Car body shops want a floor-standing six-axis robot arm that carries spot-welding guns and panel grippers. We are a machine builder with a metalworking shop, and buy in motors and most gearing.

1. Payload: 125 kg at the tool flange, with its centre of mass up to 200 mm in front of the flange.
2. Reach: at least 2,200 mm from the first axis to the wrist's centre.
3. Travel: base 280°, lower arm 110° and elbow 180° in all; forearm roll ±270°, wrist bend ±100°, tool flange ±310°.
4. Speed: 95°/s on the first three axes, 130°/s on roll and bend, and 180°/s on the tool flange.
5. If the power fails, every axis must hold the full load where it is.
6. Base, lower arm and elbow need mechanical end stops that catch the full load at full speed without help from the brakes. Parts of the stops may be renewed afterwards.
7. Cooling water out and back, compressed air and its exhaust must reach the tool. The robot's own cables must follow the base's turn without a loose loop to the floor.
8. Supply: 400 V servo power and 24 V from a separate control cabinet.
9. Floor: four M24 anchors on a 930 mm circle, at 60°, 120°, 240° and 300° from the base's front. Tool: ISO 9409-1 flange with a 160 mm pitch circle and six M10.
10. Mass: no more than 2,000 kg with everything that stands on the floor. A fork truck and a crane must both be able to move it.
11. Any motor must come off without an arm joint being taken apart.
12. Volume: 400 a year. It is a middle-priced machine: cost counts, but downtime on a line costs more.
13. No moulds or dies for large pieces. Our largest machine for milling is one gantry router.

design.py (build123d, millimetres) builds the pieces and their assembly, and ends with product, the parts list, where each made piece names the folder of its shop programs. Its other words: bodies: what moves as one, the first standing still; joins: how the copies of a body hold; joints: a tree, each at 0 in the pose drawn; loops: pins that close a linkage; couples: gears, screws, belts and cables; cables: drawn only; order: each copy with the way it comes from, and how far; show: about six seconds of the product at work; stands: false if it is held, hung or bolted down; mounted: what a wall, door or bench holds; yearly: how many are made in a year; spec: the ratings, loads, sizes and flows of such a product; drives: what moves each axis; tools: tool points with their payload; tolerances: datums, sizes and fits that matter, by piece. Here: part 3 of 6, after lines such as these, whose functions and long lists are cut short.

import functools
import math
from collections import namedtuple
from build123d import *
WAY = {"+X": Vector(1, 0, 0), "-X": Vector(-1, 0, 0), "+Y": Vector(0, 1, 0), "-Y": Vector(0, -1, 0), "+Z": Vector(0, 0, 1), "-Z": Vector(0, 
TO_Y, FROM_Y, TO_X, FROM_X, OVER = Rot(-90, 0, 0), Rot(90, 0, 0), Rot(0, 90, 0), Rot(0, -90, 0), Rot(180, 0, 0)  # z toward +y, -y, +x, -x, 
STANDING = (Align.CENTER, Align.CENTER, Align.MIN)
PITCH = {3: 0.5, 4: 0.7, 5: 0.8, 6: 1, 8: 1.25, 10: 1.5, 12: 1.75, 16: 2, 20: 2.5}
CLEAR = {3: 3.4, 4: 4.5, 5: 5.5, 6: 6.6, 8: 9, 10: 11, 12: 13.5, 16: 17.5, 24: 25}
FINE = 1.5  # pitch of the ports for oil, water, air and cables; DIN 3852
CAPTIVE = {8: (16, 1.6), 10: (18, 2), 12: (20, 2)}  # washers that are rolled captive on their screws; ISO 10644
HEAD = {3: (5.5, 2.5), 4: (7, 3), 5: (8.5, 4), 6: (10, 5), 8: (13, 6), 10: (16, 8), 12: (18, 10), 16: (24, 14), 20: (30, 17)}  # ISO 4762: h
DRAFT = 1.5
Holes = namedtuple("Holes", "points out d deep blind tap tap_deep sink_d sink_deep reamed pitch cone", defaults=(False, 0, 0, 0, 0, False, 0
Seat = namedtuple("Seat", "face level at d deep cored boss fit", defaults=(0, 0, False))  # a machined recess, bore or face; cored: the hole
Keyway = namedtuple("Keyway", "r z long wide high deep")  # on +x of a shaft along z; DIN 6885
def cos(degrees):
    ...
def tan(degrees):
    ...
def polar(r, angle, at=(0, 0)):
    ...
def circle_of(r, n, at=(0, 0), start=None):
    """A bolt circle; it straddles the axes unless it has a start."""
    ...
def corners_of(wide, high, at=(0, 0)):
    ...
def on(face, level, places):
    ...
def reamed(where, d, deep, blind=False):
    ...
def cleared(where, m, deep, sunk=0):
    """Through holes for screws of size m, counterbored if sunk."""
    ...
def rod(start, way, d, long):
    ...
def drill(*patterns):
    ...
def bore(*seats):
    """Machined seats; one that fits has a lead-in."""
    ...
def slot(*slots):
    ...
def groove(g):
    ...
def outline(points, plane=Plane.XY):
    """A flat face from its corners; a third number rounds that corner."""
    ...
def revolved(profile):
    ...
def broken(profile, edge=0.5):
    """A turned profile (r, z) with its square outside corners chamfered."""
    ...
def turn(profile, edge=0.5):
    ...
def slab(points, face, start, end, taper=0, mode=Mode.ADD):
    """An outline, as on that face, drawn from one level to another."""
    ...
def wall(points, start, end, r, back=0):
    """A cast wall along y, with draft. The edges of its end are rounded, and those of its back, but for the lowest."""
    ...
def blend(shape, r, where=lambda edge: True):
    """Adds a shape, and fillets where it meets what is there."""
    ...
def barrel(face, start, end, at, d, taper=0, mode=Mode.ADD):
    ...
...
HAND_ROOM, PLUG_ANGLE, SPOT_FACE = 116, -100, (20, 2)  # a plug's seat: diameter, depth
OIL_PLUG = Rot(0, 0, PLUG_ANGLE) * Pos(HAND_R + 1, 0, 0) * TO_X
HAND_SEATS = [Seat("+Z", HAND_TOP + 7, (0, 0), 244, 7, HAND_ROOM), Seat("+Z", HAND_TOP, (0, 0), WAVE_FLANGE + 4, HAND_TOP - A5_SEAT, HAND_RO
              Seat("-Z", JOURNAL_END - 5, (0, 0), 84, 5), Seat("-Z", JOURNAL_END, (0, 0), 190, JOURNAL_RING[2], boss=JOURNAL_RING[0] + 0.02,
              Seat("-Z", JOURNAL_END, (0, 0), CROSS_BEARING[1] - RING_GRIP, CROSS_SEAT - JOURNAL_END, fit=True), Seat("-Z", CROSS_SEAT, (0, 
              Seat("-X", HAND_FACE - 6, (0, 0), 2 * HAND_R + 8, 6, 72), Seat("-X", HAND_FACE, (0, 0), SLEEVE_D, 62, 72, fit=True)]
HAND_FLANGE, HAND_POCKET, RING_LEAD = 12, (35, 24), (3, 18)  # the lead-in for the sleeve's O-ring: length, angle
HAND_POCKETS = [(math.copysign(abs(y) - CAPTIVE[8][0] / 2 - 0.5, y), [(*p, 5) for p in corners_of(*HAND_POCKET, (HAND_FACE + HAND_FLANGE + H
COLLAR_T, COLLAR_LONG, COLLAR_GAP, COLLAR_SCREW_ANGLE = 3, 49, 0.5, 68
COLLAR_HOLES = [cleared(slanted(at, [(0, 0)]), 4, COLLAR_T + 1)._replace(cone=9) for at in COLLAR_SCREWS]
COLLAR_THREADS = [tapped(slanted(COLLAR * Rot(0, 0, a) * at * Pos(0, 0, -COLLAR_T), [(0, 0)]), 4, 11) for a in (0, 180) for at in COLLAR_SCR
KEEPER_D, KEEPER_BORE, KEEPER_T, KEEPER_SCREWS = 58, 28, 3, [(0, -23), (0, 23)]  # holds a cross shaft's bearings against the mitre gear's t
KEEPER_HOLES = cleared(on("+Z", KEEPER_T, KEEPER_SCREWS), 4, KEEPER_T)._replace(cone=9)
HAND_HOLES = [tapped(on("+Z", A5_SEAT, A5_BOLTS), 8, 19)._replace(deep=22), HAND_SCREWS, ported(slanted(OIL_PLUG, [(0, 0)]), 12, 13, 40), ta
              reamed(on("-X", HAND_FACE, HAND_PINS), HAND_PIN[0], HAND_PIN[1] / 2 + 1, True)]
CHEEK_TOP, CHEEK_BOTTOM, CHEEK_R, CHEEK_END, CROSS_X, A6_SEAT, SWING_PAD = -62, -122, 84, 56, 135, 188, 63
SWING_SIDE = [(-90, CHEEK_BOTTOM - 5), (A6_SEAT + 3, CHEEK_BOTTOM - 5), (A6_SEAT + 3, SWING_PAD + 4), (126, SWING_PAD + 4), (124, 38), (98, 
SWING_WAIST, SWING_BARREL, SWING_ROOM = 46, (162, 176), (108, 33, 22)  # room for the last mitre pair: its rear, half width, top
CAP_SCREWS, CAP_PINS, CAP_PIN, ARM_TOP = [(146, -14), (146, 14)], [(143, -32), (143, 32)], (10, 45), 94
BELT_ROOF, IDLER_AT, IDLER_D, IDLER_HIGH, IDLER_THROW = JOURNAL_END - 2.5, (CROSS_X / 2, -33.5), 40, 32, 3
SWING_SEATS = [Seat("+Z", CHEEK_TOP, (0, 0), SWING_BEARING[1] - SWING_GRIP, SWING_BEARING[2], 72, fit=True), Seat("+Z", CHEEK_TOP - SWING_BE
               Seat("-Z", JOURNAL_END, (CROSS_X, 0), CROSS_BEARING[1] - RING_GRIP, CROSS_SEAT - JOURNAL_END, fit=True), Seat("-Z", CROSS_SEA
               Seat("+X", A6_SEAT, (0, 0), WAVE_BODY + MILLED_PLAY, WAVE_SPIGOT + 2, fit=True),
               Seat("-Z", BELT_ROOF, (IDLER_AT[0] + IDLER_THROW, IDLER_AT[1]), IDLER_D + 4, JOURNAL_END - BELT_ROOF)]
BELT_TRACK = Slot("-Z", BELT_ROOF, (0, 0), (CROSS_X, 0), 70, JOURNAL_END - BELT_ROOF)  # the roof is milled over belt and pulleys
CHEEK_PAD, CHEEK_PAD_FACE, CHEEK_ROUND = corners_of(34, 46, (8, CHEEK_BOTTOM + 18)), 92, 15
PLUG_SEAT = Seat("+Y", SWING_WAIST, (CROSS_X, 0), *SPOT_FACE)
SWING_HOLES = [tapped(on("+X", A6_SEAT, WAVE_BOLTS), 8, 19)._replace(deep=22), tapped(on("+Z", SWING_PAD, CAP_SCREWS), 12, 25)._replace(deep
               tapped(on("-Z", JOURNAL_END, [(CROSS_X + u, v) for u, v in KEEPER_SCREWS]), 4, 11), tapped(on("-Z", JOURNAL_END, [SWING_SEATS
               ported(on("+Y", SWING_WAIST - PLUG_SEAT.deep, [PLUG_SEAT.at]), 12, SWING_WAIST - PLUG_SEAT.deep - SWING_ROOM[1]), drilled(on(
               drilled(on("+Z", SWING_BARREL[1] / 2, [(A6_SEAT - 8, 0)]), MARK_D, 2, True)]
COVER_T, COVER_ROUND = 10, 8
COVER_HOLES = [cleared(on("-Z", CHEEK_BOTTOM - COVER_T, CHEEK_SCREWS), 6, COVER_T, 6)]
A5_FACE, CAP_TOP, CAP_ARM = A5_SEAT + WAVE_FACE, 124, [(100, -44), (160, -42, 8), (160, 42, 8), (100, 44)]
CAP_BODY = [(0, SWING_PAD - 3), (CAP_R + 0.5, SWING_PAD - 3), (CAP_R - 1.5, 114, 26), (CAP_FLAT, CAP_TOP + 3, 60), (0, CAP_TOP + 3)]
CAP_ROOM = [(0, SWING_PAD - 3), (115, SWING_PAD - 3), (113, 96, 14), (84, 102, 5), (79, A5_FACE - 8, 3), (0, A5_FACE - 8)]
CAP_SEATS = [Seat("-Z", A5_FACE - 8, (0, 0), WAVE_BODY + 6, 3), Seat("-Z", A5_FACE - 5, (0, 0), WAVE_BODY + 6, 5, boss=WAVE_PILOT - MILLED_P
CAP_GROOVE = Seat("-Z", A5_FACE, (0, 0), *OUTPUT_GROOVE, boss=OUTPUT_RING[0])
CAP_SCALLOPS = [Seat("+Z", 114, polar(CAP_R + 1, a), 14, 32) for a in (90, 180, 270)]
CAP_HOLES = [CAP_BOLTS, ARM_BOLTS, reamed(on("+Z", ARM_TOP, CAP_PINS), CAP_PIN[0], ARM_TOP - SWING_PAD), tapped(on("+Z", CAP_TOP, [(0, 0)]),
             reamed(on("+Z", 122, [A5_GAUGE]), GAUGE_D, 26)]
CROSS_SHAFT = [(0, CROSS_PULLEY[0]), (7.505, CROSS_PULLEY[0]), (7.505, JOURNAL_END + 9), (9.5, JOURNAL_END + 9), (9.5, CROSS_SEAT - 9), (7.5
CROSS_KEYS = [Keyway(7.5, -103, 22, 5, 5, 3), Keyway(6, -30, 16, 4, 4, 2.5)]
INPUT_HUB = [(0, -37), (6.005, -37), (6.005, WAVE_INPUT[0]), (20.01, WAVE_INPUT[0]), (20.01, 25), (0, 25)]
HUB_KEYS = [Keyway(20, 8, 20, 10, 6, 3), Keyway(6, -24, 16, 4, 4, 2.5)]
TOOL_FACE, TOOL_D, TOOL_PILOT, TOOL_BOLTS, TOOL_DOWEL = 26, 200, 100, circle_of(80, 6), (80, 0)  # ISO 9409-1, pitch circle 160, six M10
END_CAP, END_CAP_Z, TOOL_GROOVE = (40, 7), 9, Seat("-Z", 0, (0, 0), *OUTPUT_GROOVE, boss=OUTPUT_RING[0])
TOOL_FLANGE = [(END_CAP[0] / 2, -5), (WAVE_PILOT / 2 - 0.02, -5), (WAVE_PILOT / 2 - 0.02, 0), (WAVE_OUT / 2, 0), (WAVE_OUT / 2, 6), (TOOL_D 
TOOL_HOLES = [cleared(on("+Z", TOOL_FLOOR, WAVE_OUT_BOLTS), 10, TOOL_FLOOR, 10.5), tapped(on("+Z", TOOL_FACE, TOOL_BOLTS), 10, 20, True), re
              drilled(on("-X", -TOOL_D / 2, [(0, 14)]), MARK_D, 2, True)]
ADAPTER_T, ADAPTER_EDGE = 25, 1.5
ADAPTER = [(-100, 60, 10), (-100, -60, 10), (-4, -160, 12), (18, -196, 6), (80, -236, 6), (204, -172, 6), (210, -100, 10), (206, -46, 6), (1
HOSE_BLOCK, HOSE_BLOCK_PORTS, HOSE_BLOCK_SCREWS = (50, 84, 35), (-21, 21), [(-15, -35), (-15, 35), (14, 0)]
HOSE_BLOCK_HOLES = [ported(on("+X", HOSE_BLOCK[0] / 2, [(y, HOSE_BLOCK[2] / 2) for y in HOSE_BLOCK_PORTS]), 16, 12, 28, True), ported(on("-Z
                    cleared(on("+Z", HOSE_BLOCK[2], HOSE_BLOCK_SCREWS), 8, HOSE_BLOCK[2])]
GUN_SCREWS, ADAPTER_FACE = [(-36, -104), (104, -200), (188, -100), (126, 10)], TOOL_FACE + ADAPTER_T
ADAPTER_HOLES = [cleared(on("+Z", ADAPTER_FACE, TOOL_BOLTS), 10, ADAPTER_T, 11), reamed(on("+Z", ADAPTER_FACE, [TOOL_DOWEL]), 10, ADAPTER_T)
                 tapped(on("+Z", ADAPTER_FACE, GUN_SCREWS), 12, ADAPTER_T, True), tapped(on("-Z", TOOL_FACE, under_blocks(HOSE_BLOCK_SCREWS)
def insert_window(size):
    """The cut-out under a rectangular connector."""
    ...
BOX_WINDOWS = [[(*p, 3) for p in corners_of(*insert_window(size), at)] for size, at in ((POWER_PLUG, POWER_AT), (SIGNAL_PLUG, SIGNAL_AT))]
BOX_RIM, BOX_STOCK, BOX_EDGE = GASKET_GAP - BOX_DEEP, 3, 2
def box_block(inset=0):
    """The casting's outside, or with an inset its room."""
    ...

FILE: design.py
def make_connector_box():
    with BuildPart() as box:
        add(box_block())
        add(box_block(BOX_T), mode=Mode.SUBTRACT)
        split(bisect_by=Plane.XY.offset(BOX_RIM))
        for window in BOX_WINDOWS:
            slab(window, "Z", 0, -BOX_T, mode=Mode.SUBTRACT)
        drill(*BOX_HOLES)
    return box.part


def spacer(long):
    with BuildPart() as tube:
        Cylinder(SPACER_D / 2, long, align=STANDING)
        Hole(SPACER_D / 2 - SPACER_WALL)
    return tube.part


def make_box_spacer():
    return spacer(BOX_DEEP - BOX_T)


def make_junction_board():
    with BuildPart() as board:
        Box(*BOARD_SIZE, BOARD_T, align=STANDING)
        with Locations(*BOARD_SCREWS):
            Hole(1.6)
        with Locations(*BOARD_PEGS):
            Hole(1.5)
    return board.part


def make_base_name_plate():
    half = math.degrees(BASE_PLATE_SIZE[0] / DRUM_D)
    with BuildPart() as plate:
        with BuildSketch(Plane.XZ):
            with Locations((DRUM_D / 2 + 0.5, 0)):
                Rectangle(1, BASE_PLATE_SIZE[1])
        revolve(axis=Axis.Z, revolution_arc=2 * half)
    return plate.part

# ---------------------------------------------------------------- made pieces: column


def foot_plan():
    start, edge = polar(FOOT_R, FOOT_TANGENT), FOOT_EDGE + [(FOOT_EDGE[-1][0] + 4, 0)]
    line = [start, *edge, *((x, -y) for x, y in edge[-2::-1]), (start[0], -start[1])]
    plan = Face(Wire([*Wire.make_polygon(line, close=False).edges(), Edge.make_three_point_arc(line[-1], (-FOOT_R, 0), start)]))
    return Pos(0, 0, FOOT_BOTTOM) * plan.fillet_2d(FOOT_CORNER, [v for v in plan.vertices() if abs(v.Y) > start[1] + 1])


@functools.cache
def column_body():
    """The column before its cores: drawn along y, parted at y = 0."""
    with BuildPart() as side:
        add(wall(NEAR_OUTLINE, *NEAR_CHEEK, *CHEEK_EDGES))
        blend(wall(SERVICE_OUTLINE, NEAR_CHEEK[0], SERVICE_FACE, SERVICE_EDGE), ROOT_FILLET, lambda e: e.center().Z > FOOT_RIDGE and e.center().Y < NEAR_CHEEK[1] + 1)
        add(wall(SIDE_PAD, NEAR_CHEEK[0], SIDE_PAD_FACE, PAD_EDGE))
    with BuildPart() as column:
        add(crowned(foot_plan(), FOOT_RIDGE, FOOT_EDGE_R))
        for upright in (side.part, wall(FAR_OUTLINE, *FAR_CHEEK, *CHEEK_EDGES), wall(WEB_OUTLINE, *REAR_WEB, *CHEEK_EDGES)):
            blend(upright, FOOT_FILLET)
        for d, top in HUB_STEPS:
            add(crowned(Face(Wire.make_circle(d / 2, Plane.XY.offset(FOOT_BOTTOM))), top, CHEEK_EDGES[0]))
        add(Solid.extrude(outline(MOTOR1_PLAN, Plane.XY.offset(FOOT_BOTTOM)), (0, 0, 100)) & roof(MOTOR1_PAD))
        for end in (FAR_CHEEK[1], -HEEL_END):
            slab(LEDGE_OUTLINE, "Y", FAR_CHEEK[0], end, DRAFT)
        barrel("Y", REAR_WEB[1], PIVOT_BOSS[1], PIVOT, PIVOT_BOSS[0], DRAFT)
    return column.part


@functools.cache
def column_rooms():
    """What the cores leave hollow: service box, cable window, shoulder bores, gear chamber."""
    with BuildPart() as rooms:
        slab(SERVICE_ROOM, "Y", NEAR_CHEEK[1], SERVICE_FACE + SERVICE_WALL)
        slab([(*p, 12) for p in SERVICE_MOUTH], "Y", SERVICE_FACE + SERVICE_WALL, SERVICE_FACE)
        barrel("Y", *NEAR_CHEEK, *CHEEK_WINDOW)
        barrel("Y", *NEAR_CHEEK, SHOULDER, TRUNNION_BODY - 10)
        barrel("Y", *FAR_CHEEK, SHOULDER, A2_GEAR.body_d - 10)
        barrel("Z", FOOT_BOTTOM, CHAMBER_TOP, (0, 0), CHAMBER_D)
        barrel("Z", CHAMBER_TOP, MOTOR1_PAD, (0, 0), 60)
        slab([(*p, 15) for p in MOTOR1_ROOM[0]], "Z", *MOTOR1_ROOM[1:])
        slab([(*p, 12) for p in SIDE_PAD_ROOM], "Y", NEAR_CHEEK[0], SIDE_PAD_FACE + 28)
    return rooms.part


def make_column():
    with BuildPart() as column:
        add(column_body())
        add(column_rooms(), mode=Mode.SUBTRACT)
        slab(MOTOR1_SEAT, "Z", MOTOR1_FACE, MOTOR1_PAD, mode=Mode.SUBTRACT)
        bore(*COLUMN_SEATS)
        slot(EYE_FLAT, CHEEK_SPLIT, EAR_FLAT)
        drill(*CHEEK_CLAMPS, FOOT_CLAMPS, *COLUMN_HOLES, *PINCH_HOLES, PIN_WAY)
    return column.part


def make_centre_wheel():
    with BuildPart() as wheel:
        turn(WHEEL)
        extrude(Pos(0, 0, WHEEL_Z[0]) * spur(MODULE, WHEEL_TEETH, GEAR_PLAY), WHEEL_Z[1] - WHEEL_Z[0], mode=Mode.INTERSECT)
        drill(*WHEEL_HOLES)
    return wheel.part


def make_pinion():
    with BuildPart() as pinion:
        turn(PINION)
        extrude(Pos(0, 0, PINION_Z[0]) * spur(MODULE, PINION_TEETH, GEAR_PLAY), PINION_Z[2] - PINION_Z[0], mode=Mode.INTERSECT)
        keyslot(MOTOR_KEY, PINION_Z[0], PINION_Z[2])
        drill(PINION_HOLE)
    return pinion.part


def make_stop_lug():
    with BuildPart() as lug:
        slab(corners_of(*STOP_LUG[:2]), "Z", 0, -STOP_LUG[2])
        drill(*STOP_LUG_HOLES)
    return lug.part


def make_buffer_block():
    with BuildPart() as block:
        slab(BUFFER_OUTLINE, "Z", 0, BUFFER_BLOCK[2])
        drill(*BUFFER_HOLES)
    return block.part


def make_trunnion():
    with BuildPart() as trunnion:
        turn(TRUNNION, 1)
        drill(*TRUNNION_HOLES)
    return trunnion.part


def make_motor_flange():
    with BuildPart() as flange:
        turn(MOUNT, 1)
        drill(*MOUNT_HOLES)
    return flange.part


def make_service_plate():
    with BuildPart() as plate:
        slab([(*p, 2) for p in SERVICE_PLATES[0]], "Y", SERVICE_FACE, SERVICE_FACE - SERVICE_T)
        drill(*SERVICE_HOLES)
    return plate.part


def make_socket_plate():
    with BuildPart() as plate:
        slab([(*p, 2) for p in SERVICE_PLATES[1]], "Y", SERVICE_FACE, SERVICE_FACE - SERVICE_T)
        slab(corners_of(*insert_window(AUX_PLUG), SERVICE_PLUG), "Y", SERVICE_FACE, SERVICE_FACE - SERVICE_T, mode=Mode.SUBTRACT)
        drill(*SOCKET_HOLES)
    return plate.part


def port_strip(x):
    with BuildPart() as plate:
        slab([(*p, 2) for p in corners_of(*STRIP_SIZE, (x, SERVICE_Z))], "Y", SERVICE_FACE - SERVICE_T, SERVICE_FACE - SERVICE_T - STRIP_T)
        for port in (*PORTS, SPARE_PORT):
            if port[0] == x:
                barrel("Y", SERVICE_FACE, SERVICE_FACE - 20, port, CLEAR[12 if port == SPARE_PORT else 16], mode=Mode.SUBTRACT)
    return plate.part


def make_water_strip():
    return port_strip(STRIP_X[0])


def make_air_strip():
    return port_strip(STRIP_X[1])


def make_cable_bracket():
    with BuildPart() as bracket:
        slab([(*p, 3) for p in corners_of(*BRACKET_SIZE, BRACKET_AT)], "Y", BRACKET_BACK, BRACKET_BACK - BRACKET_T)
        drill(*BRACKET_HOLES)
    return bracket.part


def make_column_name_plate():
    with BuildPart() as plate:
        slab([(*p, 3) for p in corners_of(*CHEEK_PLATE[0], CHEEK_PLATE[1])], "Y", NEAR_CHEEK[1], NEAR_CHEEK[1] - 1)
    return plate.part


# ---------------------------------------------------------------- made pieces: counterbalance


def make_balancer_pin():
    with BuildPart() as pin:
        turn(PIN)
        drill(PIN_HOLE)
    return pin.part


def make_rod_pin():
    with BuildPart() as pin:
        turn(LEVER_PIN)
        groove(CLIP_GROOVE)
        drill(LEVER_PIN_HOLE)
    return pin.part


def make_end_block():
    with BuildPart() as block:
        slab([(BLOCK_X[0], BLOCK_Z[0]), (BLOCK_X[1], BLOCK_Z[0]), (BLOCK_X[1], BLOCK_Z[1]), (BLOCK_X[0], BLOCK_Z[1])], "Y", *BLOCK_Y)
        bore(O_RING_SEAT)
        drill(*BLOCK_HOLES)
    return block.part


def along(a, b):
    """The frame of a sheet's leg that runs from a to b, both (x, z)."""
    return Plane((a[0], 0, a[1]), x_dir=(b[0] - a[0], 0, b[1] - a[1]), z_dir=(a[1] - b[1], 0, b[0] - a[0]))


def make_guard():
    near, far = GUARD_Y
    across, (y, wide, start, run) = (far - near) / cos(GUARD_SKEW), LONG_SLOT
    with BuildPart() as guard:
        with BuildPart(mode=Mode.PRIVATE) as rear:
            extrude(strip(GUARD_REAR, GUARD_T, GUARD_T, Plane.XZ), across, dir=(0, 1, 0))
            add(along(GUARD_REAR[2], GUARD_REAR[1]) * Solid.make_box(200, across, 200, Plane((GUARD_LIP, GUARD_LEG, -100))), mode=Mode.SUBTRACT)
        add(GUARD_REAR_AT * rear.part)
        slab([*(tuple((GUARD_REAR_AT * Pos(GUARD_REAR[-1][0], v)).position)[:2] for v in (across, 0)), (GUARD_FRONT[0][0], near), (GUARD_FRONT[0][0], far)], "Z", GUARD_TOP - GUARD_T / 2, GUARD_TOP + GUARD_T / 2)
        extrude(strip(GUARD_FRONT, GUARD_T, GUARD_T, Plane.XZ.offset(-near)), far - near, dir=(0, 1, 0))
        with BuildSketch():
            for at, long, short in [*GUARD_SLOTS, ((start + run / 2, y), run, wide)]:
                with Locations(at):
                    SlotOverall(long, short)
            with Locations(BLEED_AT):
                Circle(BLEED_WAY / 2)
        extrude(amount=120, mode=Mode.SUBTRACT)
        with BuildSketch(along(*GUARD_FRONT[1:3])):
            with Locations((0.6 * run, y)):
                SlotOverall(0.8 * run, wide)
        extrude(amount=GUARD_T, both=True, mode=Mode.SUBTRACT)
        drill(*GUARD_HOLES)
    return guard.part


# ---------------------------------------------------------------- made pieces: link arm


def link_section(x, wall=0):
    """A raised face between two facets, on side walls with draft."""
    a, b = next((a, b) for a, b in zip(LINK_ROWS, LINK_ROWS[1:]) if x <= b[0])
    front, left, right, rear = (u + (v - u) * (x - a[0]) / (b[0] - a[0]) for u, v in zip(a[1:], b[1:]))
    lean, slip = (LINK_BACK - LINK_SIDE) * tan(2), 0.4 * wall
    return x, [(LINK_BACK - wall, front - lean + wall), (LINK_SIDE + slip, front + wall), (LINK_FACE + wall, left + slip), (LINK_FACE + wall, right - slip), (LINK_SIDE + slip, rear - wall), (LINK_BACK - wall, rear + lean - wall)]


def facet(x, rear):
    """The middle of a facet, z pointing out of it."""
    pick = slice(3, 5) if rear else slice(1, 3)
    (a, b), (c, d) = ([Vector(s, *p) for p in link_section(s)[1][pick]] for s in (x, x + 1))
    normal = (b - a).cross(c + d - a - b).normalized()
    return Plane((a + b) / 2, z_dir=normal * math.copysign(1, -normal.Y)).location


LINK_CAPS = [Pos(FACE_CAP[0], LINK_FACE, FACE_CAP[1]) * FROM_Y, facet(FRONT_CAP, False), facet(REAR_CAP, True), *(Pos(x, LINK_BACK, z) * TO_Y for x, z in BACK_CAPS)]


LINK_END = Plane(Pos(LINK_FOOT, LINK_BACK, 0) * Rot(0, LINK_FOOT_SLANT, 0) * Rot(0, 0, LINK_FOOT_DRAFT) * TO_X)


def elbow_cone(wall=0):
    """The hollow that runs from the raised face down to the elbow's disc."""
    flare, r = (DISC_CONE - DISC_HUB + 2) / 2 / (DISC_FACE - LINK_FACE), DISC_HUB / 2 - 3 + wall / 2
    return Solid.make_cone(r, r + 140 * flare, 140, Plane((LINK_LONG, DISC_FACE + wall, 0), z_dir=(0, -1, 0)))


@functools.cache
def link_body():
    """The link arm before its cores: drawn along y, parted at its back."""
    with BuildPart() as link:
        add(ruled([link_section(row[0]) for row in LINK_ROWS], LINK_BLEND, (0, 5)))
        split(bisect_by=LINK_END)
        add(elbow_cone(), mode=Mode.SUBTRACT)
        barrel("Y", LINK_BACK, DISC_FACE, (LINK_LONG, 0), DISC_HUB + 2, DRAFT)
        with BuildPart():
            slab(HUB_OUTLINE, "Y", LINK_BACK, HUB_FACE, DRAFT)
            slab([(HUB_SLOPE[0], HUB_FACE), (HUB_SLOPE[1], LINK_BACK), (700, LINK_BACK), (700, HUB_FACE)], "Z", -300, 300, mode=Mode.SUBTRACT)
        barrel("Y", HUB_FACE, LUG_FACE, LEVER_AT, LEVER_BOSS, 5)
        slab(HEEL_OUTLINE, "Y", HUB_FACE, HEEL_END, DRAFT)
        slab(HORN_OUTLINE, "Y", LINK_BACK, HEEL_END, DRAFT)
        slab(TOOTH_OUTLINE, "Y", LINK_BACK, TOOTH_END, DRAFT)
        slab(ZERO_PAD, "Y", LINK_BACK, ZERO_PAD_END, DRAFT)
        slab(corners_of(GATE_PAD[0], 20, (LINK_GATE[0], LINK_GATE[1] + 10)), "Y", LINK_BACK, LINK_BACK - GATE_PAD[1], DRAFT)
    return link.part


@functools.cache
def link_rooms():
    with BuildPart() as rooms:
        add(ruled([link_section(x, LINK_WALL) for x in (*(row[0] for row in LINK_ROWS[:3]), LINK_ROOM_END)]))
        split(bisect_by=LINK_END.offset(LINK_END_WALL))
        add(elbow_cone(LINK_WALL + 4), mode=Mode.SUBTRACT)
        barrel("Y", LINK_BACK, LINK_FACE, (LINK_LONG, 0), DISC_HUB - 16, mode=Mode.SUBTRACT)
        with BuildPart():
            slab(HUB_ROOM, "Y", LINK_BACK + HUB_WALL, HUB_FACE - HUB_WALL)
            for at, d in (((0, 0), HUB_BOSS), (LEVER_AT, LEVER_PILLAR)):
                barrel("Y", LINK_BACK, HUB_FACE, at, d, mode=Mode.SUBTRACT)
            slab([(*p, 12) for p in corners_of(160, 312, (380, 42))], "Y", LINK_BACK - LINK_WALL - 1, LINK_BACK + HUB_WALL)
            slab([(HUB_SLOPE[0] - 58, HUB_FACE), (HUB_SLOPE[1] - 58, LINK_BACK), (700, LINK_BACK), (700, HUB_FACE)], "Z", -300, 300, mode=Mode.SUBTRACT)
        for stop, root in ((HORN_OUTLINE, LINK_BACK - LINK_WALL), (HEEL_OUTLINE, HUB_FACE - HUB_WALL)):
            barrel("Y", root - 1, HEEL_END - STOP_CORE[1], tuple(outline(stop).center())[:2], STOP_CORE[0], DRAFT)
        for cap in LINK_CAPS:
            add(cap * rod((0, 0, 0.5), WAY["-Z"], CAP_HOLE, LINK_WALL + 4))
        barrel("Y", LINK_BACK, HUB_WEB - 3, (0, 0), 230, 2)
        barrel("Y", LINK_BACK, HUB_WEB, LEVER_AT, LEVER_CORE, 2)
        barrel("Y", DISC_FACE, DISC_WEB - 3, (LINK_LONG, 0), 284, 5)
        barrel("Y", LINK_BACK, LINK_BACK - 14, (LINK_LONG, 0), A3_GEAR.body_d + 2, 5)
        for x in (0, LINK_LONG):
            barrel("Y", DISC_FACE if x else LINK_BACK, LINK_BACK if x else HUB_FACE, (x, 0), 60)
    return rooms.part


def make_link_arm():
    with BuildPart() as link:
        add(link_body())
        add(link_rooms(), mode=Mode.SUBTRACT)
        bore(CLAMP_SEAT, *LINK_SEATS, SCREW_TRACK, *LEVER_SEATS)
        drill(*LINK_CLAMPS, *LINK_HOLES, *STOP_HOLES)
    return link.part


def make_clamp_ring():
    with BuildPart() as ring:
        with BuildSketch():
            Circle(CLAMP_RING[1] / 2)
            Circle(CLAMP_RING[0] / 2, mode=Mode.SUBTRACT)
        extrude(amount=CLAMP_RING_T)
        drill(CLAMP_RING_HOLES)
    return ring.part


def make_direction_plate():
    with BuildPart() as plate:
        slab([(*p, 2) for p in corners_of(*DIRECTION_PLATE[0], DIRECTION_PLATE[1])], "Y", LINK_FACE, LINK_FACE - 1)
    return plate.part


def make_disc_cover():
    with BuildPart() as disc:
        barrel("Y", DISC_FACE, DISC_FACE - DISC_T, (LINK_LONG, 0), DISC_D)
        drill(*DISC_HOLES)
    return disc.part


# ---------------------------------------------------------------- made pieces: forearm


def fore_section(row, wall=0):
    """An octagon whose top and bottom are crowned for draft."""
    x, wide, flat, top, upper, lower, bottom = row
    crown, slip = flat * tan(DRAFT), 0.4 * wall
    half = [(flat - slip, top - crown - wall), (wide - wall, upper - slip), (wide - wall, lower + slip), (flat - slip, bottom + crown + wall)]
    return x, [(0, top - wall), *half, (0, bottom + wall), *((-y, z) for y, z in half[::-1])]


FORE_CAPS = [Plane((FORE_CAP[0], s * (FORE_ROWS[4][1] + (FORE_CAP[0] - FORE_ROWS[4][0]) * taper), FORE_CAP[1]), z_dir=(-taper, s, 0)).location
             for taper in [(FORE_ROWS[5][1] - FORE_ROWS[4][1]) / (FORE_ROWS[5][0] - FORE_ROWS[4][0])] for s in (-1, 1)]
FORE_CAP_HOLE, FORE_CAP_D = 80, 96

@functools.cache
def forearm_body():
    """The forearm before its cores: drawn along y, parted at y = 0."""
    with BuildPart() as arm:
        with BuildPart():
            slab(CASE_OUTLINE, "X", FORE_REAR - FORE_STOCK, CASE_FRONT)
            slab([(CASE_FRONT, 100), (CASE_FRONT - 6, 200), (0, 200), (0, 100)], "Z", -200, 220, mode=Mode.SUBTRACT)
            slab([(CASE_FRONT, 0), (CASE_FRONT - 3, -130), (0, -130), (0, 200), (CASE_FRONT - 5, 200)], "Z", -200, 220, mode=Mode.SUBTRACT)
        add(ruled([fore_section(row) for row in FORE_ROWS], FORE_BLEND, (0, 5)))
        for side in (-1, 1):
            barrel("Y", 0, side * FORE_SIDE, ELBOW, FORE_BARREL + 6, DRAFT)
        add(TO_X * revolved(FORE_COLLAR))
        with BuildPart(mode=Mode.PRIVATE) as tower:
            slab(TOWER_PLAN, "Z", TOWER_ROOT, TOWER_R)
            add(roof(TOWER_R, draft=DRAFT), mode=Mode.INTERSECT)
            slab(STRIKER, "Y", 0, TOOTH_END, DRAFT)
        add(TOWER * tower.part)
        slab(SIDE_LUG, "Y", -FORE_SIDE, SIDE_LUG_END, 20)
        for side in (-1, 1):
            slab(corners_of(POST_PAD[0] + 3, 80, (POST_X, POST_SEAT + FORE_STOCK + 1 - 40)), "Y", 0, side * POST_PAD[1] / 2, DRAFT)
    return arm.part


@functools.cache
def forearm_rooms():
    with BuildPart() as rooms:
        add(ruled([fore_section((100, *FORE_ROWS[1][1:]), 28), *(fore_section(row, FORE_WALL + 6 * (row[0] < 320)) for row in FORE_ROWS[2:5]), fore_section((630, *FORE_ROWS[5][1:]), FORE_WALL + 2)]))
        barrel("X", 620, FORE_END + FORE_STOCK, (0, 0), 130)
        barrel("Y", -FORE_SIDE, FORE_SIDE - 32, ELBOW, 270)
        barrel("Y", 0, FORE_SIDE, ELBOW, 170)
        slab(FORE_CORNERS, "Y", BOLT_RING, FORE_SIDE - 32)
        add(TOWER * Solid.extrude(outline([(*p, 12) for p in TOWER_ROOM], Plane.XZ.offset(-BOLT_RING)), (0, BOX_BACK - FORE_WALL - BOLT_RING, 0)))
        barrel("X", CAST_FLOOR, -100, (0, 0), 52)
        slab(CASE_ROOM, "X", FORE_REAR - FORE_STOCK, CAST_FLOOR)
        slab([(*p, 10) for p in CASE_WINDOW], "Y", FORE_SIDE, CASE_SIDE)
        for p in FORE_HOLES[0].points:  # bosses round the reducer's screws
            barrel("Y", -FORE_SIDE, BOLT_RING - 1, (p.X, p.Z), 20, mode=Mode.SUBTRACT)
        for cap in FORE_CAPS:
            add(cap * rod((0, 0, 0.5), WAY["-Z"], FORE_CAP_HOLE, FORE_WALL + 6))
    return rooms.part


def pulley_room():
    """The outline of what is milled under the A4 belt and its pulleys."""
    span, angle = BELTS[4][:2]
    return Plane.YZ.offset(CAST_FLOOR) * Rot(0, 0, angle) * Face(belt_line(span, *PULLEY_ROOM))


def make_forearm():
    with BuildPart() as arm:
        add(forearm_body())
        add(forearm_rooms(), mode=Mode.SUBTRACT)
        split(bisect_by=Plane.YZ.offset(FORE_REAR))
        slab(MOTOR3_SEAT, "Y", FORE_SIDE, MOTOR3_FACE, mode=Mode.SUBTRACT)
        extrude(pulley_room(), FORE_STOCK, dir=(1, 0, 0), mode=Mode.SUBTRACT)
        bore(*FORE_SEATS, *SHAFT_ROOMS)
        slot(PAD_CUT)
        drill(*FORE_CLAMPS, *FORE_HOLES, PAD_HOLES)
    return arm.part


def make_motor_plate():
    with BuildPart() as plate:
        slab(CASE_OUTLINE, "X", PLATE_FACE, FORE_REAR)
        chamfer(plate.faces().filter_by(Plane.YZ).edges(), PLATE_EDGE)
        slot(*MOTOR_SLOTS)
        bore(*MOTOR_PLATE_SEATS)
        drill(*MOTOR_PLATE_HOLES)
    return plate.part


def make_case_cover():
    with BuildPart() as cover:
        slab([(*p, 8) for p in CASE_COVER], "Y", CASE_SIDE, CASE_SIDE + CASE_COVER_T)
        drill(CASE_COVER_HOLES)
    return cover.part


def make_zero_mark():
    with BuildPart() as mark:
        slab([(*p, 5) for p in corners_of(*MARK_SIZE[:2])], "Z", 0, MARK_SIZE[2])
        slot(MARK_TICK)
        drill(*MARK_HOLES)
    return mark.part


def make_elbow_box_floor():
    """Its back is folded up, and closes the hood."""
    with BuildPart() as floor:
        extrude(strip([(-300, FLOOR_T / 2), (FLOOR_BACK, FLOOR_T / 2), (FLOOR_BACK, FLOOR_T + HOOD_HIGH)], FLOOR_T, FLOOR_T, Plane.YZ), 150, both=True)
        slab(FLOOR_PLAN, "Z", 0, FLOOR_T + HOOD_HIGH, mode=Mode.INTERSECT)
        barrel("Y", FLOOR_BACK - FLOOR_T, FLOOR_BACK + FLOOR_T, HOOD_OUTLET, GROMMET_HOLE, mode=Mode.SUBTRACT)
        barrel("Z", 0, FLOOR_T, HOOD_INLET, BUNDLE_HOLE, mode=Mode.SUBTRACT)
        drill(*FLOOR_HOLES)
    return floor.part


def make_elbow_box_hood():
    with BuildPart() as hood:
        tray(HOOD_PLAN, HOOD_HIGH, HOOD_T, 3)
        add(HOOD_FRONT * rod((0, 0, 1), WAY["-Z"], 40, 6), mode=Mode.SUBTRACT)
        for back, front in (HOOD_PLAN[:2], HOOD_PLAN[:1:-1]):  # notched over the floor's bend
            with Locations(Plane((*back, -HOOD_HIGH), x_dir=Vector(front) - Vector(back), z_dir=(0, 0, 1))):
                Box(14, 20, 12, mode=Mode.SUBTRACT)
        drill(*HOOD_HOLES)
    return hood.part


def make_hood_spacer():
    return spacer(HOOD_HIGH - HOOD_T)


def make_post_foot():
    with BuildPart() as foot:
        slab([(*p, 6) for p in corners_of(*POST_PAD)], "Z", 0, POST_FOOT_T)
        barrel("Z", 0, POST_FOOT_T, (0, 0), 20, mode=Mode.SUBTRACT)  # vents the tube while it is welded
        drill(POST_FOOT_HOLES)
    return foot.part


def make_hose_post():
    with BuildPart() as tube:
        Cylinder(POST_D / 2, POST_LONG, align=STANDING)
        Hole(POST_D / 2 - POST_WALL)
    return tube.part


def make_post_head():
    with BuildPart() as head:
        slab(corners_of(*POST_HEAD[:2], (POST_HEAD_X, 0)), "Z", 0, -POST_HEAD[2])
        drill(POST_HEAD_HOLES)
    return head.part


def make_bulkhead_angle():
    """Its upright leg is round about the conduit's head."""
    (rear, front), top = ANGLE_X, (BULKHEAD_AT * Pos(0, 0, ANGLE_T / 2)).position
    line = [(rear, ANGLE_T / 2), (front + ANGLE_T / 2 * tan(45 - BULKHEAD_LEAN / 2), ANGLE_T / 2), (top.X, top.Z)]
    with BuildPart() as angle:
        extrude(strip(line, ANGLE_T, ANGLE_T, Plane.XZ), ANGLE_WIDE / 2, both=True)
        add(BULKHEAD_AT * rod((0, 0, 0), WAY["+Z"], ANGLE_WIDE, ANGLE_T))
        fillet(angle.edges().filter_by(Axis.Z).group_by(Axis.X)[0], 20)
        drill(*ANGLE_HOLES)
    return angle.part


def make_angle_gusset():
    """Its corner is clipped for the bend."""
    with BuildPart() as gusset:
        slab([(-GUSSET, 0), (-ANGLE_T, 0), polar(ANGLE_T, 90 - BULKHEAD_LEAN), polar(GUSSET, 90 - BULKHEAD_LEAN), polar(3, 180 - BULKHEAD_LEAN, polar(GUSSET, 90 - BULKHEAD_LEAN)), (-GUSSET, 3)], "Y", -GUSSET_T / 2, GUSSET_T / 2)
    return gusset.part


def make_outer_shaft():
    with BuildPart() as shaft:
        turn(OUTER_SHAFT)
        keyseat(*OUTER_KEYS)
    return shaft.part


def make_middle_shaft():
    r = NEEDLE[0] / 2 - MIDDLE_WALL
    with BuildPart() as shaft:
        add(revolved([(r, MIDDLE_X[0]), *MIDDLE_GROUND, (r, MIDDLE_X[1])]))
        keyseat(*MIDDLE_KEYS)
    return shaft.part


def make_inner_shaft():
    with BuildPart() as shaft:
        with BuildSketch(Plane.XY.offset(INNER_X[0])):
            RegularPolygon(INNER_AF / 2, 6, major_radius=False)
        extrude(amount=INNER_X[1] - INNER_X[0])
    return shaft.part


def make_shaft_bush():
    with BuildPart() as bush:
        turn(BUSH, 0.3)
        with BuildSketch():
            RegularPolygon(BUSH_AF / 2, 6, major_radius=False)
        extrude(amount=BUSH_LONG, mode=Mode.SUBTRACT)
    return bush.part


def make_bush_spacer():
    with BuildPart() as tube:
        Cylinder(BUSH_SPACER_D / 2, BUSH_SPACER_LONG, align=STANDING)
        Hole(BUSH_SPACER_D / 2 - BUSH_SPACER_WALL)
    return tube.part


# ---------------------------------------------------------------- made pieces: wrist


def make_roll_housing():
    with BuildPart() as band:
        turn(BAND, 1)
        drill(*BAND_HOLES)
    return band.part


@functools.cache
def neck_body():
    with BuildPart() as neck:
        add(revolved(NECK_CAST))
        for k in range(NECK_RIBS):
            blade = Solid.extrude(outline(NECK_RIB_LINE, Plane.XZ.offset(-NECK_RIB)), (0, -2 * NECK_RIB, 0))
            draft = Solid.extrude(outline([(-NECK_RIB / 2 - 1, 0), (NECK_RIB / 2 + 1, 0), (NECK_RIB / 2 - 2, NECK_LONG), (2 - NECK_RIB / 2, NECK_LONG)], Plane.YZ), (120, 0, 0))
            add(Rot(0, 0, 360 * k / NECK_RIBS) * (blade & draft))
    return neck.part


def make_ribbed_neck():
    with BuildPart() as neck:
        add(neck_body())
        add(revolved(broken(NECK_TURNED)), mode=Mode.INTERSECT)
        drill(*NECK_HOLES)
    return neck.part


def make_roll_shaft():
    with BuildPart() as shaft:
        turn(ROLL_SHAFT)
        drill(*ROLL_HOLES)
    return shaft.part


def make_pinion_sleeve():
    with BuildPart() as sleeve:
        turn(SLEEVE)
        groove(SLEEVE_GROOVE)
    return sleeve.part


@functools.cache
def hand_body():
    with BuildPart() as hand:
        add(revolved(HAND_BODY))
        add(TO_X * revolved(HAND_NECK))
        add(OIL_PLUG * Solid.make_cone(13, 9.5, 12, Plane.XY.offset(SPOT_FACE[1] - 12)))
    return hand.part


@functools.cache
def hand_rooms():
    with BuildPart() as rooms:
        barrel("Z", HAND_FLOOR, HAND_TOP + 3, (0, 0), HAND_ROOM)
        barrel("X", HAND_FACE - 3, -137, (0, 0), 72)
        barrel("X", -137, -153, (0, 0), NECK_ROOM, RING_LEAD[1])
        barrel("X", -137, 0, (0, 0), NECK_ROOM)
    return rooms.part


def make_wrist_housing():
    with BuildPart() as hand:
        add(hand_body())
        add(hand_rooms(), mode=Mode.SUBTRACT)
        for floor, pocket in HAND_POCKETS:
            slab(pocket, "Y", floor, 2 * floor, mode=Mode.SUBTRACT)
        bore(*HAND_SEATS)
        barrel("X", HAND_FACE, HAND_FACE + RING_LEAD[0], (0, 0), SLEEVE_D + 2 * RING_LEAD[0] * tan(RING_LEAD[1]), RING_LEAD[1], Mode.SUBTRACT)
        add(OIL_PLUG * rod((0, 0, 0), WAY["+Z"], 30, SPOT_FACE[1]), mode=Mode.SUBTRACT)
        drill(*HAND_HOLES, *COLLAR_THREADS)
    return hand.part


def make_neck_collar():
    with BuildPart() as collar:
        with BuildSketch(Plane.XZ):
            with Locations((HAND_R, 0)):
                Rectangle(COLLAR_T, COLLAR_LONG, align=Align.MIN)
        revolve(axis=Axis.Z, revolution_arc=180 - 2 * COLLAR_GAP)
        drill(*COLLAR_HOLES)
    return collar.part


def cheek_plan(inset=0, end=A6_SEAT):
    """The lower cheek: round about A5, narrowing toward the flange."""
    r, angle = CHEEK_R - inset, 81.5
    a, b = polar(r, angle), (end - inset, CHEEK_END - inset)
    line = [a, b, (b[0], -b[1]), (a[0], -a[1])]
    return Face(Wire([*Wire.make_polygon(line, close=False).edges(), Edge.make_three_point_arc(line[-1], (-r, 0), a)]))


@functools.cache
def swing_body():
    """Drawn along y, parted at y = 0."""
    with BuildPart() as swing:
        for side in (-1, 1):
            slab(SWING_SIDE, "Y", 0, side * (CHEEK_R + 1), DRAFT)
        with BuildPart(mode=Mode.INTERSECT) as cheek:
            extrude(Pos(0, 0, CHEEK_TOP + 0.5) * cheek_plan(end=A6_SEAT + 6), CHEEK_TOP - CHEEK_BOTTOM + 10, dir=(0, 0, -1))
            fillet(cheek.edges().group_by(Axis.Z)[-1].sort_by(Axis.X)[:-1], CHEEK_ROUND)
            slab(corners_of(120, 2 * SWING_WAIST, (140, 0)), "Z", CHEEK_TOP - CHEEK_ROUND, 100)
        slab(CHEEK_PAD, "Y", CHEEK_END, CHEEK_PAD_FACE, DRAFT)
        barrel("X", A6_SEAT + 3, SWING_BARREL[0], (0, 0), SWING_BARREL[1])
        add(Solid.make_cone(SWING_BARREL[1] / 2, SWING_WAIST, 8, Plane((SWING_BARREL[0], 0, 0), z_dir=(-1, 0, 0))))
    return swing.part


@functools.cache
def swing_rooms():
    rear, half, top = SWING_ROOM
    with BuildPart() as rooms:
        extrude(Pos(0, 0, CHEEK_BOTTOM - 6) * cheek_plan(16), BELT_ROOF - CHEEK_BOTTOM + 6, dir=(0, 0, 1))
        barrel("Z", BELT_ROOF, CHEEK_TOP, (0, 0), 72)
        slab([(-half, HAND_FLOOR, 6), (half, HAND_FLOOR, 6), (half, top + 6, 12), (-half, top + 6, 12)], "X", rear + 4, A6_SEAT + 3)
    return rooms.part


def make_swing_housing():
    with BuildPart() as swing:
        add(swing_body())
        add(swing_rooms(), mode=Mode.SUBTRACT)
        split(bisect_by=Plane.XY.offset(CHEEK_BOTTOM))
        split(bisect_by=Plane.YZ.offset(A6_SEAT), keep=Keep.BOTTOM)
        slab([(110, -60), (SWING_BARREL[0], -60), (SWING_BARREL[0], 60), (110, 60)], "Z", SWING_PAD, 100, mode=Mode.SUBTRACT)
        slot(BELT_TRACK)
        bore(*SWING_SEATS, PLUG_SEAT)
        drill(*SWING_HOLES)
    return swing.part


def make_belt_cover():
    with BuildPart() as cover:
        extrude(Pos(0, 0, CHEEK_BOTTOM) * cheek_plan(), COVER_T, dir=(0, 0, -1))
        fillet(cover.faces().sort_by(Axis.Z)[0].edges(), COVER_ROUND)
        drill(*COVER_HOLES)
    return cover.part


@functools.cache
def cap_body():
    with BuildPart() as cap:
        add(revolved(CAP_BODY))
        slab(CAP_ARM, "Z", SWING_PAD - 3, ARM_TOP, 2)
        add(revolved(CAP_ROOM), mode=Mode.SUBTRACT)
    return cap.part


def make_swing_cap():
    with BuildPart() as cap:
        add(cap_body())
        split(bisect_by=Plane.XY.offset(SWING_PAD))
        bore(*CAP_SEATS, CAP_GROOVE, *CAP_SCALLOPS)
        drill(*CAP_HOLES)
    return cap.part


def make_cross_shaft():
    with BuildPart() as shaft:
        turn(CROSS_SHAFT)
        keyseat(*CROSS_KEYS)
    return shaft.part

def make_bearing_keeper():
    with BuildPart() as keeper:
        with BuildSketch():
            Circle(KEEPER_D / 2)
            Circle(KEEPER_BORE / 2, mode=Mode.SUBTRACT)
        extrude(amount=KEEPER_T)
        drill(KEEPER_HOLES)
    return keeper.part


def make_input_hub():
    with BuildPart() as hub:
        turn(INPUT_HUB)
        keyseat(*HUB_KEYS)
    return hub.part


def make_tool_flange():
    with BuildPart() as flange:
        turn(TOOL_FLANGE)
        bore(TOOL_GROOVE)
        drill(*TOOL_HOLES)
    return flange.part


def make_tool_plate():
    with BuildPart() as plate:
        slab(ADAPTER, "Z", TOOL_FACE, ADAPTER_FACE)
        chamfer(plate.faces().filter_by(Plane.XY).edges(), ADAPTER_EDGE)
        barrel("Z", TOOL_FACE, ADAPTER_FACE, (0, 0), TOOL_PILOT, mode=Mode.SUBTRACT)
        drill(*ADAPTER_HOLES)
    return plate.part


def make_hose_block():
    with BuildPart() as block:
        Box(*HOSE_BLOCK, align=STANDING)
        drill(*HOSE_BLOCK_HOLES)
    return block.part


# ---------------------------------------------------------------- bought pieces


def thread(where, m, deep, pitch=0):
    """Tapped holes of a bought unit."""
    return Holes(*where, m, deep, False, m, deep, pitch=pitch or PITCH[m])


def case_threads(gear):
    return thread(on("-Z", 0, circle_of(gear.out_r, OUTPUT_BOLTS)), OUTPUT_M, 28)


SLEW_THREADS = thread(on("-Z", RING_SEAT, SLEW_OUTER), 12, 26)
WHEEL_THREADS = thread(on("+Z", A1_INPUT[2] - A1_FACE, WHEEL_BOLTS), 8, 16)
WAVE_THREADS = thread(on("+Z", WAVE_FACE, WAVE_OUT_BOLTS), 10, 20)
GLAND_THREADS = thread(on("-Y", BLOCK_Y[1], BLOCK_SCREWS), 8, 15)
BLEED_THREAD = thread(on("+Z", GLAND_SQUARE / 2, [BLEED_AT]), 12, 10, FINE)
HANDLE_THREADS = thread(on("-Z", 0, [(0, -HANDLE_SPAN / 2), (0, HANDLE_SPAN / 2)]), 4, 10)
Plug = namedtuple("Plug", "m body nut rise reach y")
MAIN_PLUG, WRIST_PLUG, CODED_PLUG = Plug(25, 34, 44, 56, 40, -21), Plug(16, 25, 30, 46, 30, -19), Plug(16, 22, 27, 46, 30, 19)
Motor = namedtuple("Motor", "square bolts m spigot shaft stub flange stack cap plug")
MAIN_MOTOR = Motor(MAIN_SQUARE, MAIN_BOLTS, 12, MAIN_SPIGOT, MAIN_SHAFT, MAIN_STUB, MAIN_FLANGE, MAIN_STACK, 164, MAIN_PLUG)
BASE_MOTOR = MAIN_MOTOR._replace(stack=BASE_STACK)
WRIST_MOTOR = Motor(SMALL_SQUARE, SMALL_BOLTS, 10, SMALL_SPIGOT, SMALL_SHAFT, SMALL_STUB, SMALL_FLANGE, SMALL_STACK, 146, WRIST_PLUG)
WRIST_MOTOR_KEYS = {axis: Keyway(SMALL_SHAFT / 2, PLATE_FACE - x - PULLEY_WIDE / 2, 20, 8, 7, 4) for axis, x in PULLEY_PLANES.items()}
FITTING_RISE, FITTING_REACH = 52, 70


@functools.cache
def socket_screw(m, long):
    (head, key), edge = HEAD[m], m / 10
    with BuildPart() as screw:
        add(revolved([(0, -long), (m / 2 - 0.6, -long), (m / 2, 0.6 - long), (m / 2, 0), (head / 2, 0), (head / 2, m - edge), (head / 2 - edge, m), (0, m)]))
        slab(circle_of(key / 2 / cos(30), 6), "Z", m, 0.45 * m, mode=Mode.SUBTRACT)
    return screw.part


@functools.cache
def countersunk_screw(m, long):
    r = 1.12 * m
    with BuildPart() as screw:
        add(revolved([(0, -long), (m / 2 - 0.4, -long), (m / 2, 0.4 - long), (m / 2, m / 2 - r), (r, 0), (0, 0)]))
        slab(circle_of(0.36 * m, 6), "Z", 0, -0.44 * m, mode=Mode.SUBTRACT)
    return screw.part


@functools.cache
def washer_screw(m, long):
    """A socket screw that bears on its captive washer."""
    d, t = CAPTIVE[m]
    with BuildPart() as screw:
        add(Pos(0, 0, t) * socket_screw(m, long))
        barrel("Z", 0, t, (0, 0), d)
    return screw.part


HEADS = {"ISO4762": socket_screw, "ISO10642": countersunk_screw, "captive": washer_screw}


@functools.cache
def set_screw(m, long):
    with BuildPart() as screw:
        add(revolved([(0, -long), (m / 2 - 0.6, -long), (m / 2, 0.6 - long), (m / 2, 0), (0, 0)]))
        slab(circle_of(m / 4 / cos(30), 6), "Z", 0, -0.39 * long, mode=Mode.SUBTRACT)
    return screw.part


def hexagon_nut(m, across, high):
    with BuildPart() as nut:
        slab(circle_of(across / 2 / cos(30), 6, start=0), "Z", 0, high)
        Hole(m / 2)
    return nut.part


def o_ring(bore_d, cord):
    with BuildPart() as ring:
        Torus((bore_d + cord) / 2, cord / 2)
    return ring.part


def in_groove(frame, g, ring):
    return frame * Pos(0, 0, g.start + g.wide / 2) * o_ring(*ring)


def make_circlip():
    """DIN 471; it thins toward its lugs."""
    r, lug, back, gap, wide = CLIP_GROOVE.d / 2, 6, 4.4, 5, 5
    with BuildPart() as clip:
        with BuildSketch():
            with Locations((0, 0.2 * back)):
                Circle(r + 0.8 * back)
            with Locations((0, -r)):
                Rectangle(gap + 2 * wide, 2 * lug)
            Circle(r + lug, mode=Mode.INTERSECT)
            Circle(r, mode=Mode.SUBTRACT)
            Rectangle(gap, 2 * r, align=(Align.CENTER, Align.MAX), mode=Mode.SUBTRACT)
            with Locations(*(polar(r + lug - 2.5, 270 + s * 13) for s in (-1, 1))):
                Circle(1.25, mode=Mode.SUBTRACT)
        extrude(amount=CLIP_T)
    return clip.part


NIPPLE_STUD = 5.5


@functools.cache
def make_grease_nipple():
    with BuildPart() as nipple:
        add(revolved([(0, -NIPPLE_STUD), (2.4, -NIPPLE_STUD), (3, 0.6 - NIPPLE_STUD), (3, 3), (2.45, 4.4), (2.45, 5.8), (3.25, 6.8), (3.25, 7.9), (1.6, 10.5), (0, 10.5)]))
        slab(circle_of(3.5 / cos(30), 6), "Z", 0, 3)
        barrel("Z", -NIPPLE_STUD, 3, (0, 0), 2.5, mode=Mode.SUBTRACT)
    return nipple.part


@functools.cache
def make_earth_lug():
    with BuildPart() as lug:
        barrel("Z", 0, LUG_T, (0, 0), 10)
        slab(corners_of(10, 7, (5, 0)), "Z", 0, LUG_T)
        barrel("X", 8, LUG_END[0], (0, LUG_END[2]), 7)
        Hole(2.65)
    return lug.part


def dowel(d, long):
    with BuildPart() as pin:
        turn([(0, 0), (d / 2, 0), (d / 2, long), (0, long)], d / 10)
    return pin.part


@functools.cache
def parallel_key(long, wide, high):
    with BuildPart() as key:
        add(key_shape(Keyway(0, 0, long, wide, high, 0), high))
    return key.part


def keyed(frame, k):
    return frame * Pos(k.r - k.deep, 0, k.z) * parallel_key(k.long, k.wide, k.high)


def sleeve(inner, outer, long):
    with BuildPart() as ring:
        turn([(inner / 2, 0), (outer / 2, 0), (outer / 2, long), (inner / 2, long)], min(0.3, long / 10))
    return ring.part


@functools.cache
def bearing_ring(size, outer):
    """A ball bearing; the balls are drawn as a ring on the inner race."""
    bore_d, out_d, wide = size
    mid, room = (bore_d + out_d) / 4, (out_d - bore_d) / 2
    ball, gap = min(0.3 * room, 0.32 * wide), 0.2 * room
    with BuildPart() as ring:
        r0, r1 = (mid + gap, out_d / 2) if outer else (bore_d / 2, mid - gap)
        turn([(r0, 0), (r1, 0), (r1, wide), (r0, wide)], 0.3)
        with Locations((0, 0, wide / 2)):
            Torus(mid, ball + 0.03 * outer, mode=Mode.SUBTRACT if outer else Mode.ADD)
    return ring.part


def lip_seal(bore_d, out_d, wide):
    """Open toward +z."""
    a, b = bore_d / 2 - 0.3, out_d / 2 + 0.15
    t = min(2, (b - a) / 4, wide / 4)
    with BuildPart() as seal:
        add(revolved([(a + t / 2, 0), (b, 0), (b, wide), (b - t, wide), (b - t, t), (a + 1.5 * t, t), (a + 1.5 * t, wide - t / 2), (a + t / 2, wide - t / 2), (a, wide - 1.5 * t)]))
    return seal.part


def make_end_cap():
    """Open toward -z."""
    r, high = END_CAP[0] / 2 + 0.15, END_CAP[1]
    with BuildPart() as cap:
        turn([(r - 2, 0), (r, 0), (r, high), (0, high), (0, high - 2), (r - 2, high - 2)])
    return cap.part


def make_slewing_outer_ring():
    r, z, top = SLEW_MID / 2, (RING_SEAT + SLEW_TOP) / 2, SLEW_TOP - SLEW_STEP - 3
    with BuildPart() as ring:
        turn([(r + 1, RING_SEAT), (SLEW_D / 2, RING_SEAT), (SLEW_D / 2, top), (r + 1, top), (r + 1, z + 10), (r + 11, z), (r + 1, z - 10)], 1)
        drill(SLEW_THREADS)
    return ring.part


def make_slewing_inner_ring():
    r, z, low = SLEW_MID / 2, (RING_SEAT + SLEW_TOP) / 2, RING_SEAT + SLEW_STEP
    with BuildPart() as ring:
        turn([(SLEW_BORE / 2, low), (r - 1, low), (r - 1, z - 11.95), (r + 10.95, z), (r - 1, z + 11.95), (r - 1, SLEW_TOP), (SLEW_BORE / 2, SLEW_TOP)], 1)
        drill(cleared(on("-Z", low, SLEW_INNER), 12, SLEW_TOP - low, 13))
    return ring.part


def carrier(gear, play):
    """The outline of a cycloidal reducer's output, with its two main bearings."""
    r, end = gear.out_d / 2 + play, gear.long - 12
    return [(r, 0), *(p for z in (28, end - 20) for p in ((r, z - 10 - play), (r + 10, z), (r, z + 10 + play))), (r, end + play)]


def case_pins(gear):
    """Through the flange, from the face that seats."""
    face, level = ("+Z", gear.flange_to) if gear is A3_GEAR else ("-Z", gear.flange_from)
    return reamed(on(face, level, [polar(gear.bolt_r, a) for a in CASE_PIN_ANGLES]), CASE_PIN[0], gear.flange_to - gear.flange_from)


OUTPUT_PIN_HOLES = reamed(on("-Z", 0, OUTPUT_PINS), *OUTPUT_PIN_SEAT)


def cycloid_case(gear):
    body, rim, (a, b) = (gear.body_d - PILOT_PLAY) / 2, gear.flange_d / 2, (gear.flange_from, gear.flange_to)
    inside = carrier(gear, 0.03)
    with BuildPart() as case:
        turn([(inside[0][0], 8), (body, 8), (body, a), (rim, a), (rim, b), (body, b), (body, gear.long), (gear.bore / 2 - 0.4, gear.long), (gear.bore / 2 - 0.4, inside[-1][1]), *inside[:0:-1]], 1)
        drill(cleared(on("+Z", b, circle_of(gear.bolt_r, CASE_BOLTS)), gear.bolt_m, b - a))
        if gear is A1_GEAR:
            groove(CASE_GROOVE)
        else:
            drill(case_pins(gear))
        if gear is A3_GEAR:
            bore(Seat("+Z", gear.long, (0, 0), *ELBOW_SEAL[1:], fit=True))
    return case.part


def cycloid_output(gear, through=0):
    outside = carrier(gear, -PILOT_PLAY / 2)
    with BuildPart() as output:
        turn([(through / 2, 0), *outside, (gear.bore / 2, outside[-1][1]), (gear.bore / 2, 30), (through / 2, 30)], 1)
        drill(case_threads(gear))
        if gear is not A1_GEAR:
            drill(OUTPUT_PIN_HOLES)
    return output.part


def make_a1_reducer_input():
    outer, inner, top = A1_INPUT
    with BuildPart() as shaft:
        turn([(inner / 2, 30.1), (outer / 2, 30.1), (outer / 2, top - A1_FACE), (inner / 2, top - A1_FACE)])
        drill(WHEEL_THREADS)
    return shaft.part


def input_gear(reach, head, stem):
    """A reducer's input pinion, with a socket for the motor's shaft; z = 0 is the motor's flange."""
    tip, r = 45 - reach, head / 2
    with BuildPart() as shaft:
        turn([(0, tip), (r, tip), (r, tip + 25), (stem / 2, tip + 25), (stem / 2, -70), (25, -64), (25, -5), (MAIN_SHAFT / 2 - 0.01, -5), (MAIN_SHAFT / 2 - 0.01, -MAIN_STUB - 1), (0, -MAIN_STUB - 1)])
        keyslot(MOTOR_KEY, -MAIN_STUB, -5)
    return shaft.part


@functools.cache
def make_wave_case():
    body, out = (WAVE_BODY - PILOT_PLAY) / 2, WAVE_OUT / 2 + 0.05
    with BuildPart() as case:
        turn([(26.05, -WAVE_SPIGOT), (body, -WAVE_SPIGOT), (body, 0), (WAVE_FLANGE / 2, 0), (WAVE_FLANGE / 2, WAVE_THICK), (body, WAVE_THICK), (body, WAVE_FACE - 3), (out, WAVE_FACE - 3), (out, 40), (out + 7, 33), (out, 26), (out, 23), (57.3, 23), (57.3, 0), (26.05, 0)])
        groove(WAVE_GROOVE)
        drill(cleared(on("+Z", WAVE_THICK, WAVE_BOLTS), 8, WAVE_THICK))
    return case.part


@functools.cache
def make_wave_output():
    out = WAVE_OUT / 2
    with BuildPart() as output:
        turn([(55, 1), (57, 1), (57, 22), (out, 22), (out, 26.05), (out + 6.95, 33), (out, 39.95), (out, WAVE_FACE), (WAVE_PILOT / 2, WAVE_FACE), (WAVE_PILOT / 2, WAVE_FACE - 6), (26.3, WAVE_FACE - 6), (26.3, 19), (55, 19)])
        drill(WAVE_THREADS)
    return output.part


@functools.cache
def make_wave_generator():
    (a, b), r = WAVE_INPUT, WAVE_BORE / 2
    with BuildPart() as cam:
        turn([(r, a), (26, a), (26, 0.1), (34, 0.1), (34, 3), (54.8, 3), (54.8, 16), (34, 16), (34, 18.8), (26, 18.8), (26, b), (r, b)])
        keyslot(HUB_KEYS[0], a, b)
    return cam.part


def motor_section(motor, less=0):
    a = motor.square / 2 - less
    cut = 1.414 * (motor.bolts / 1.414 - HEAD[motor.m][0] / 2 - 3) - a
    return [(i * u, j * v, 6) for i, j, flip in ((1, 1, 1), (-1, 1, -1), (-1, -1, 1), (1, -1, -1)) for u, v in ((a, cut), (cut, a))[::flip]]


@functools.cache
def motor_stator(motor):
    """Flange, housing, winding and both bearings; the shaft points to -z."""
    end, journal, core = motor.stack[0], motor.shaft + 8, 0.55 * motor.square
    with BuildPart() as stator:
        slab([(*p, 12) for p in corners_of(motor.square, motor.square)], "Z", 0, motor.flange)
        slab(motor_section(motor, 2), "Z", motor.flange, end)
        slab(motor_section(motor), "Z", motor.flange, motor.flange + 22)
        barrel("Z", 0, -4, (0, 0), motor.spigot - PILOT_PLAY)
        if motor is WRIST_MOTOR:
            barrel("Z", 0, -SMALL_NOSE[1], (0, 0), SMALL_NOSE[0])
        barrel("Z", -40, end, (0, 0), journal + 0.06, mode=Mode.SUBTRACT)
        barrel("Z", 24, end - 20, (0, 0), core + 1, mode=Mode.SUBTRACT)
        drill(cleared(on("+Z", motor.flange, corners_of(motor.bolts, motor.bolts)), motor.m, motor.flange))
    return stator.part


@functools.cache
def motor_rotor(motor, *keys):
    """Shaft, magnet core, brake disc and resolver rotor."""
    (end, brake, cap), r, journal, core = motor.stack, motor.shaft / 2, motor.shaft / 2 + 4, 0.275 * motor.square
    shoulder = -SMALL_NOSE[1] - 1 if motor is WRIST_MOTOR else -4
    with BuildPart() as rotor:
        turn([(0, -motor.stub), (r, -motor.stub), (r, shoulder), (journal, shoulder), (journal, 24.1), (core, 24.1), (core, end - 20.1), (journal, end - 20.1), (journal, end + 3), (core, end + 3), (core, end + 8),
              (8, end + 8), (8, brake + 3), (15, brake + 3), (15, cap - 8), (0, cap - 8)])
        keyseat(*keys)
    return rotor.part


@functools.cache
def motor_brake(motor):
    (end, brake, _), core = motor.stack, 0.275 * motor.square
    with BuildPart() as unit:
        slab(motor_section(motor), "Z", end, brake)
        add(revolved([(0, end), (core + 2, end), (core + 2, end + 8.3), (10, end + 8.3), (10, brake), (0, brake)]), mode=Mode.SUBTRACT)
    return unit.part


def plug_threads(motor):
    """For the power plug and the signal plug."""
    return [thread(on("+X", motor.cap / 2 - 6, [(plug.y, sum(motor.stack[1:]) / 2)]), plug.m, 10, FINE) for plug in (motor.plug, CODED_PLUG)]


@functools.cache
def motor_resolver(motor):
    _, brake, cap = motor.stack
    with BuildPart() as unit:
        turn([(15.5, brake), (motor.cap / 2 - 3, brake), (motor.cap / 2, brake + 2), (motor.cap / 2, cap), (0, cap), (0, cap - 6), (15.5, cap - 6)], 3)
        slab(corners_of(motor.cap - 12, 80), "Z", brake, cap)
        slab(corners_of(motor.cap - 12, motor.square), "Z", brake, cap, mode=Mode.INTERSECT)
        barrel("Z", brake, cap - 6, (0, 0), 31, mode=Mode.SUBTRACT)
        drill(*plug_threads(motor))
    return unit.part


STUD_LONG, BULKHEAD_LONG, NUT_LONG, HOSE_BORE = 10, 20, 34, 7
NUT_THREAD = thread(on("-Z", 0, [(0, 0)]), 16, 14, FINE)


def elbow_way(long, rise, reach):
    barrel("Z", -long, rise + HOSE_BORE / 2 + 0.5, (0, 0), HOSE_BORE + 1, mode=Mode.SUBTRACT)
    barrel("X", 0, reach, (0, rise), HOSE_BORE, mode=Mode.SUBTRACT)


def elbow_shape(d, rise, reach):
    barrel("Z", 0, rise, (0, 0), d)
    barrel("X", 0, reach, (0, rise), d - 2)
    add(Pos(0, 0, rise) * Solid.make_sphere(d / 2 + 1))


@functools.cache
def angled_plug(size):
    with BuildPart() as plug:
        elbow_shape(size.body, size.rise, size.reach)
        barrel("Z", 6, 24, (0, 0), size.nut)
        barrel("Z", 0, -8, (0, 0), size.m)
    return plug.part
